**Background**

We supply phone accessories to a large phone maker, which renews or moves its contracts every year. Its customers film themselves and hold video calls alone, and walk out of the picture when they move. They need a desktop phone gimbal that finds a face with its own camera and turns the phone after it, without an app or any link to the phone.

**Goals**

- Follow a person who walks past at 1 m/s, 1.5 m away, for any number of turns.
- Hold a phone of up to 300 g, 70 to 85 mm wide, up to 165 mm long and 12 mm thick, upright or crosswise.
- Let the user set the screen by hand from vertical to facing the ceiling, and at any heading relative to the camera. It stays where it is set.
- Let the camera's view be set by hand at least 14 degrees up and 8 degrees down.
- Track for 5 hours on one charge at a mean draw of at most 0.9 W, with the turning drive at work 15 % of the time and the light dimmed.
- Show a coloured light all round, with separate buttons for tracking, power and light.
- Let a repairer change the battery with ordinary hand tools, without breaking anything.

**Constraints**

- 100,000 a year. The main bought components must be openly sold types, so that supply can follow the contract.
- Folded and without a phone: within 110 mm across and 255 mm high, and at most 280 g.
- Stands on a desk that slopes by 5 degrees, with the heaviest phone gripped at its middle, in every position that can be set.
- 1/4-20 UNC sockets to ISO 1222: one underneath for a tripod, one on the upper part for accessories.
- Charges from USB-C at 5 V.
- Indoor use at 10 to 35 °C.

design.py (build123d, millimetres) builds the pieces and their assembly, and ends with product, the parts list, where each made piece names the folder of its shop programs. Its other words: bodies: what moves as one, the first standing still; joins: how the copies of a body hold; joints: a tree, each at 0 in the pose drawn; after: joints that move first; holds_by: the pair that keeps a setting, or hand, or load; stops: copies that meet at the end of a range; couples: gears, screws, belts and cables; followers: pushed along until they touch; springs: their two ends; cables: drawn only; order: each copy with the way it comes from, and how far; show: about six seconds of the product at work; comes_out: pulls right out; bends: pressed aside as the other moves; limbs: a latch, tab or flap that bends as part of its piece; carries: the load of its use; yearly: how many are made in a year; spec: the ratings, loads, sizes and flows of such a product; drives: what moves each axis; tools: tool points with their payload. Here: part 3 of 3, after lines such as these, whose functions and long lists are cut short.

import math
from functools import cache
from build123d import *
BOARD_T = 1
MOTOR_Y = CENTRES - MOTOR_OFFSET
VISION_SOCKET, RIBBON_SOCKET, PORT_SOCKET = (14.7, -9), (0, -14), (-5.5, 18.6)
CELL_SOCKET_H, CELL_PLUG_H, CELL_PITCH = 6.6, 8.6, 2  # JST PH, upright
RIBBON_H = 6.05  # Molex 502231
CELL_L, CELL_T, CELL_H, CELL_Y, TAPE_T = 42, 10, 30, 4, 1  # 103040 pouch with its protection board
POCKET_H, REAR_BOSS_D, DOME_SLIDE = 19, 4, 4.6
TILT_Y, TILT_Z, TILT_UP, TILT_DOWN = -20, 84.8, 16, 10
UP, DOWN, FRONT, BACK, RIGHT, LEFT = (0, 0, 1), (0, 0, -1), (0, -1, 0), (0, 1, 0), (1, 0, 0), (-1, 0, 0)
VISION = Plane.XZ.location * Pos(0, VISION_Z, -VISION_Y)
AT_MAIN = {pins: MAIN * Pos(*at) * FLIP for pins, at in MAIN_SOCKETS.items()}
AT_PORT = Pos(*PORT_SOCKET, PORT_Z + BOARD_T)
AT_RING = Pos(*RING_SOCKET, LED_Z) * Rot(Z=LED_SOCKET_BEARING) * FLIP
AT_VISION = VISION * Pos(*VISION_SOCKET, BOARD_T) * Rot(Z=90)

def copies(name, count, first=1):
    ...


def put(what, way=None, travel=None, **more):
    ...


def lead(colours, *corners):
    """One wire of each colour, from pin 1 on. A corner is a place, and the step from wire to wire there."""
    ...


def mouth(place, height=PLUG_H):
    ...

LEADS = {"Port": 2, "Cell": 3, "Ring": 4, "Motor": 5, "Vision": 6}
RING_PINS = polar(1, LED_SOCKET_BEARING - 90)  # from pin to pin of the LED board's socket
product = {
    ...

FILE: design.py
    # VIN: USB-C socket on the port board, 5 V, 1 A at most, by the port lead (2 wires). It feeds the loads through a diode, and charges the cell with 0.28 A besides.
    # VBAT: the cell, 3.7 V, 0.95 A at most, by the cell lead (plus, minus, thermistor) on a 2 A plug and a 1.1 A resettable fuse. It feeds the loads only while VIN is off.
    # VSW: the load switch, with a soft start; the controller opens it at a press of the power button, which stops the motor, and when the cell is flat or over 55 C.
    # +5V: boost converter on VSW, 0.4 A, 88 %, for motor and ring.
    # Pan motor: 5 V, 0.2 A, ULN2003 on the main board, motor lead (common and four coils). It has no brake and no encoder: the camera closes the loop.
    # The controller reads VIN and keeps the motor off while it is on, since the charging lead would wind round the body.
    # LED ring: 5 V, 0.15 A at full white, a data line and the charge lamp's line from the controller, ring lead (4 wires).
    # Vision board: VSW, 1 W at its peaks, serial line, vision lead (6 wires); it makes 3.3, 2.8 and 1.2 V for the camera, which hangs on the 24-way ribbon.
    # Mean draw while tracking: vision board and camera 0.56 W, motor 1.18 W for 15 % of the time, ring as a coloured glow 0.1 W, controller 0.01 W.
    # That is 0.85 W, 5.2 h and 8 K in the head; with the ring at full white it is 1.65 W and 2.7 h; all peaks together are 3.1 W.
    # No lead crosses the pan joint.
    "cables": [
        *lead(("red", "black"), (mouth(AT_PORT), LEFT), (mouth(AT_PORT, 10.5), (-1, 0, -0.6)), ((-13, 22.5, 32), (0, -0.5, -0.9)), ((-21.5, 14, 32), (-0.5, 0.2, -0.9)),
              ((-20.5, 3, 32.5), (-0.9, -0.8, -0.2)), ((-12, 0, 34), (-0.8, -0.7, 0.3)), (mouth(AT_MAIN[2], 12.5), LEFT), (mouth(AT_MAIN[2]), LEFT)),
        # The motor's lead is 65 long, and lies folded behind the main board
        *lead(("red", "orange", "yellow", "pink", "blue"), *[((0, y, z), LEFT) for y, z in ((MOTOR_Y - 15, 51), (-18.9, 51), (-18.9, 35.2), (-13.9, 35.2), (-13.9, 49.5), (-9, 49.5))],
              (mouth(AT_MAIN[5], 10.5), LEFT), (mouth(AT_MAIN[5]), LEFT)),
        # The three leads from the head each hang 80 out of it, and lie in loops beside the motor
        *lead(("red", "black", "yellow"), ((-CELL_L / 2, 3, 79), DOWN), ((-25, 3, 79), DOWN), ((-21.5, -5.5, 75.5), (-0.1, 0.3, -0.9)), ((-20, -12.5, 69), (-0.2, 0.8, -0.5)),
              ((-12, -13.5, 62), (-0.5, 0.8, -0.3)), ((-12, -13.5, 52), (-0.7, 0.6, 0.6)), ((-13.5, -2.5, 50), (-0.6, -0.2, 0.7)), ((-24.5, -1, 46.5), (-1, -0.4, 0.6)),
              ((-24.5, -1, 26), (-0.5, -0.9, -0.3)), ((-17.5, -2, 25.5), (0.2, -1, -0.5)), ((-18.5, -2, 44.5), (-0.6, -0.6, 0.1)),
              (mouth(AT_MAIN[3], 12), (-CELL_PITCH, 0.3, 0)), (mouth(AT_MAIN[3], CELL_PLUG_H), (-CELL_PITCH, 0, 0))),
        *lead(("red", "green", "white", "black"), (mouth(AT_RING), (*RING_PINS, 0)), (mouth(AT_RING, 12.5), (*RING_PINS, -0.7)), ((21, 18, 35.5), (-1, -0.8, -0.4)),
              ((14, 23, 33), (-1, 0.3, 0.7)), ((15, 22.5, 24.5), (-0.9, 0.2, -0.8)), ((25, 10, 26), (-1, -0.2, -0.3)), ((19.5, 3.5, 31), (-0.5, 0.3, -0.6)),
              ((13, -0.5, 34.5), (-0.7, 0.4, -0.3)), (mouth(AT_MAIN[4], 12.5), LEFT), (mouth(AT_MAIN[4]), LEFT)),
        *lead(("red", "red", "green", "white", "black", "black"), (mouth(AT_VISION), UP), (mouth(AT_VISION, 9.2), (0, -0.3, 1)), ((19.5, -19, 65), (0.4, 0.4, 0.9)),
              ((20, -12.6, 60), (0.7, 0.9, 0)), ((11.5, -12.6, 60), (0.6, 0.6, -0.8)), ((11, -12.6, 52), (0.6, 0.6, 0.6)), ((11.5, -4, 50.5), (0.2, 0.2, 0.8)), ((25, -2, 46), (0.5, 0.7, 0.4)),
              ((26, -2, 25), (0.3, 0.8, -0.3)), ((18.5, -2, 25), (-0.3, 0.8, -0.1)), ((18.5, -2, 44), (-0.7, 0.7, -0.2)), ((11.5, -5.5, 45), (-0.6, 0.5, -0.3)),
              (mouth(AT_MAIN[6], 8.5), (-1, -0.1, 0)), (mouth(AT_MAIN[6]), LEFT)),
        # The camera's ribbon hangs in a slack loop behind the pod
        {"d": 0.3, "finish": "#b87820 plastic", "through": [["pod", [0, TILT_Y + 0.2, TILT_Z], BACK], ["body", [0, -14.4, 79], DOWN], ["body", [0, -14.6, 72], DOWN], ["body", [0, -20, 64.5], DOWN],
                                                            ["body", mouth(VISION * Pos(*RIBBON_SOCKET, BOARD_T), RIBBON_H), BACK]]},
    ],
    "order": [
        {"group": "main board", "steps": [put("Main board-1"), put(copies("Switch", 3) + copies("Switch plunger", 3), FRONT, 5), put([f"{name} socket-1" for name in LEADS], BACK, 8)]},
        {"group": "port board", "steps": [put("Port board-1"), put(["USB socket-1", "Port socket-2"], UP, 8)]},
        {"group": "LED board", "steps": [put("LED board-1"), put("Ring socket-2", DOWN, 8)]},
        {"group": "vision board", "steps": [put("Vision board-1"), put(["Vision socket-2", "Ribbon socket-1"], FRONT, 8)]},
        {"group": "chassis", "steps": [put("Chassis-1"), put(["Bearing outer ring-1", "Bearing inner ring-1"], DOWN, 10), put(["Bearing outer ring-2", "Bearing inner ring-2"], UP, 35),
                                       put("@main board", FRONT, 12), put(copies("Board screw", 2), FRONT, 10)]},
        # The hub is not pushed on, but moulded round the spindle
        {"group": "hub", "steps": [put("Spindle-1"), put("Hub-1", UP, 30)]},
        {"group": "motor", "steps": [put(["Pan motor-1", "Motor shaft-1"]), put("Pinion-1", DOWN, 10)]},
        {"group": "pod", "steps": [put("Camera pod-1"), put("Faceplate-1", FRONT, 8), put("Camera bezel-1", FRONT, 8), put("Camera-1", BACK, 10), put("Tilt washer-1", LEFT, 5), put("Tilt washer-2", RIGHT, 5)]},
        # The inner dome is not pushed on, but moulded round the stud
        {"group": "dome", "steps": [put("Top stud-1"), put("Inner dome-1", DOWN, 10), put("Dome shell-1", UP, 65)]},
        {"group": "head", "steps": [put("Cell tray-1"), put("Cell tape-1", UP, 35), put("Pull ribbon-1", UP, 35), put("Cell-1", UP, 35), put("@vision board", path=[[0, -0.5, 0], [0, 0, 40]]), put(copies("Board screw", 2, 5), FRONT, 25),
                                    put("Vision plug-2", FRONT, 6), put("@pod", UP, 25), put("@dome", path=[[0, -DOME_SLIDE, 0], [0, 0, 45]]), put("Light ring-1", DOWN, 10), put("@LED board", DOWN, 10),
                                    put(copies("Dome screw", 3), DOWN, 15), put("Ring plug-2", DOWN, 6)]},
        {"group": "wheel", "steps": [put("Lock wheel-1"), put("Wheel insert-1", UP, 8)]},
        {"group": "lower jaw", "steps": [put("Jaw-1"), put("Jaw pad-1", BACK, 5)]},
        {"group": "upper jaw", "steps": [put("Jaw-2"), put("Jaw pad-2", BACK, 5)]},
        {"group": "slider", "steps": [put("Clamp slider-1"), put("@upper jaw", FRONT, 10), put("Jaw pin-2", LEFT, 32)]},
        *[{"group": f"rod {k}", "steps": [put(f"Guide rod-{k}"), put(f"Clamp spring-{k}", UP, 75)]} for k in (1, 2)],
        {"group": "knuckle", "steps": [put("Knuckle-1"), put("Hinge insert-1", RIGHT, 6)]},
        {"group": "hinge screw", "steps": [put("Hinge screw-1"), *[put(disc, RIGHT, 22) for disc in copies("Disc spring", 4)[::-1]], put("Hinge washer-1", RIGHT, 22)]},
        {"group": "clamp", "steps": [put("Clamp frame-1"), put("Roll insert-1", BACK, 6), put("@lower jaw", FRONT, 10), put("Jaw pin-1", LEFT, 32), put("@rod 1", BACK, 10), put("@rod 2", BACK, 10),
                                     put("@slider", UP, 60), put("Clamp cover-1", BACK, 8), put("@knuckle", BACK, 8), put("Detent spring-1", BACK, 10), put("Roll screw-1", BACK, 12)]},
        {"group": "arm", "steps": [put("Arm-1"), put("Foot insert-1", DOWN, 8), put("Accessory nut-1", BACK, 8), put("@clamp", FRONT, 25), put("@hinge screw", LEFT, 25)]},
        put("Lower shell-1"), put("Button strip-1", path=[[0, 5, 0], [0, 0, 40]]), put("@port board", path=[[0, -3, 0], [0, 0, 40]]), put(copies("Board screw", 2, 3), UP, 42), put("Port plug-2", UP, 35),
        put("@chassis", UP, 45), put(copies("Chassis screw", 4), UP, 42), put("@hub", DOWN, 25),
        put("Fixed gear-1", UP, 30), put("Wave washer-1", UP, 30), put("End washer-1", UP, 30), put("End screw-1", UP, 32),
        # The plugs go into the empty shell, while motor and head lie in nests beside its rim at the ends of their leads; the head stays there, clear of the driver, until the motor is fast
        *[put(f"{name} plug-1", path=[[0, out, 0], [0, 0, 25]]) for name, out in (("Motor", 3.5), ("Port", 5.5), ("Ring", 3.5), ("Vision", 3.5), ("Cell", 5.5))],
        put("@motor", UP, 32), put(copies("Motor screw", 2), UP, 28),
        # The slack is tucked in beside the motor as the head comes down; a pin through the index holes of hub and shell opens the way to the body's screws
        put("@head", UP, 20), put(copies("Body screw", 4), DOWN, 50), put("Base-1", DOWN, 12), put(copies("Base screw", 3), DOWN, 12), put("Base pad-1", DOWN, 5),
        put("@wheel", UP, 14), put("@arm", UP, 8),
    ],
    "show": [
        {"move": {"lower jaw": 90, "upper jaw": 90}, "seconds": 0.8},
        {"move": {"pitch": 15, "camera tilt": 12}, "seconds": 0.7},
        {"move": {"roll": 90, "clamp slide": 20}, "seconds": 1},
        {"light": True, "seconds": 0.3},
        {"move": {"pan": 60}, "seconds": 1.5},
        {"move": {"pan": -60}, "seconds": 2.9},
    ],
    "carries": [{"on": ["Clamp frame-1"], "newtons": 3}],
    "spec": {"size": [95, 95, 246], "grams": 250, "volts": 3.7, "watts": 0.9, "run_hours": 5, "mates": [["Spindle-1", "1/4-20"], ["Accessory nut-1", "1/4-20"]]},
}
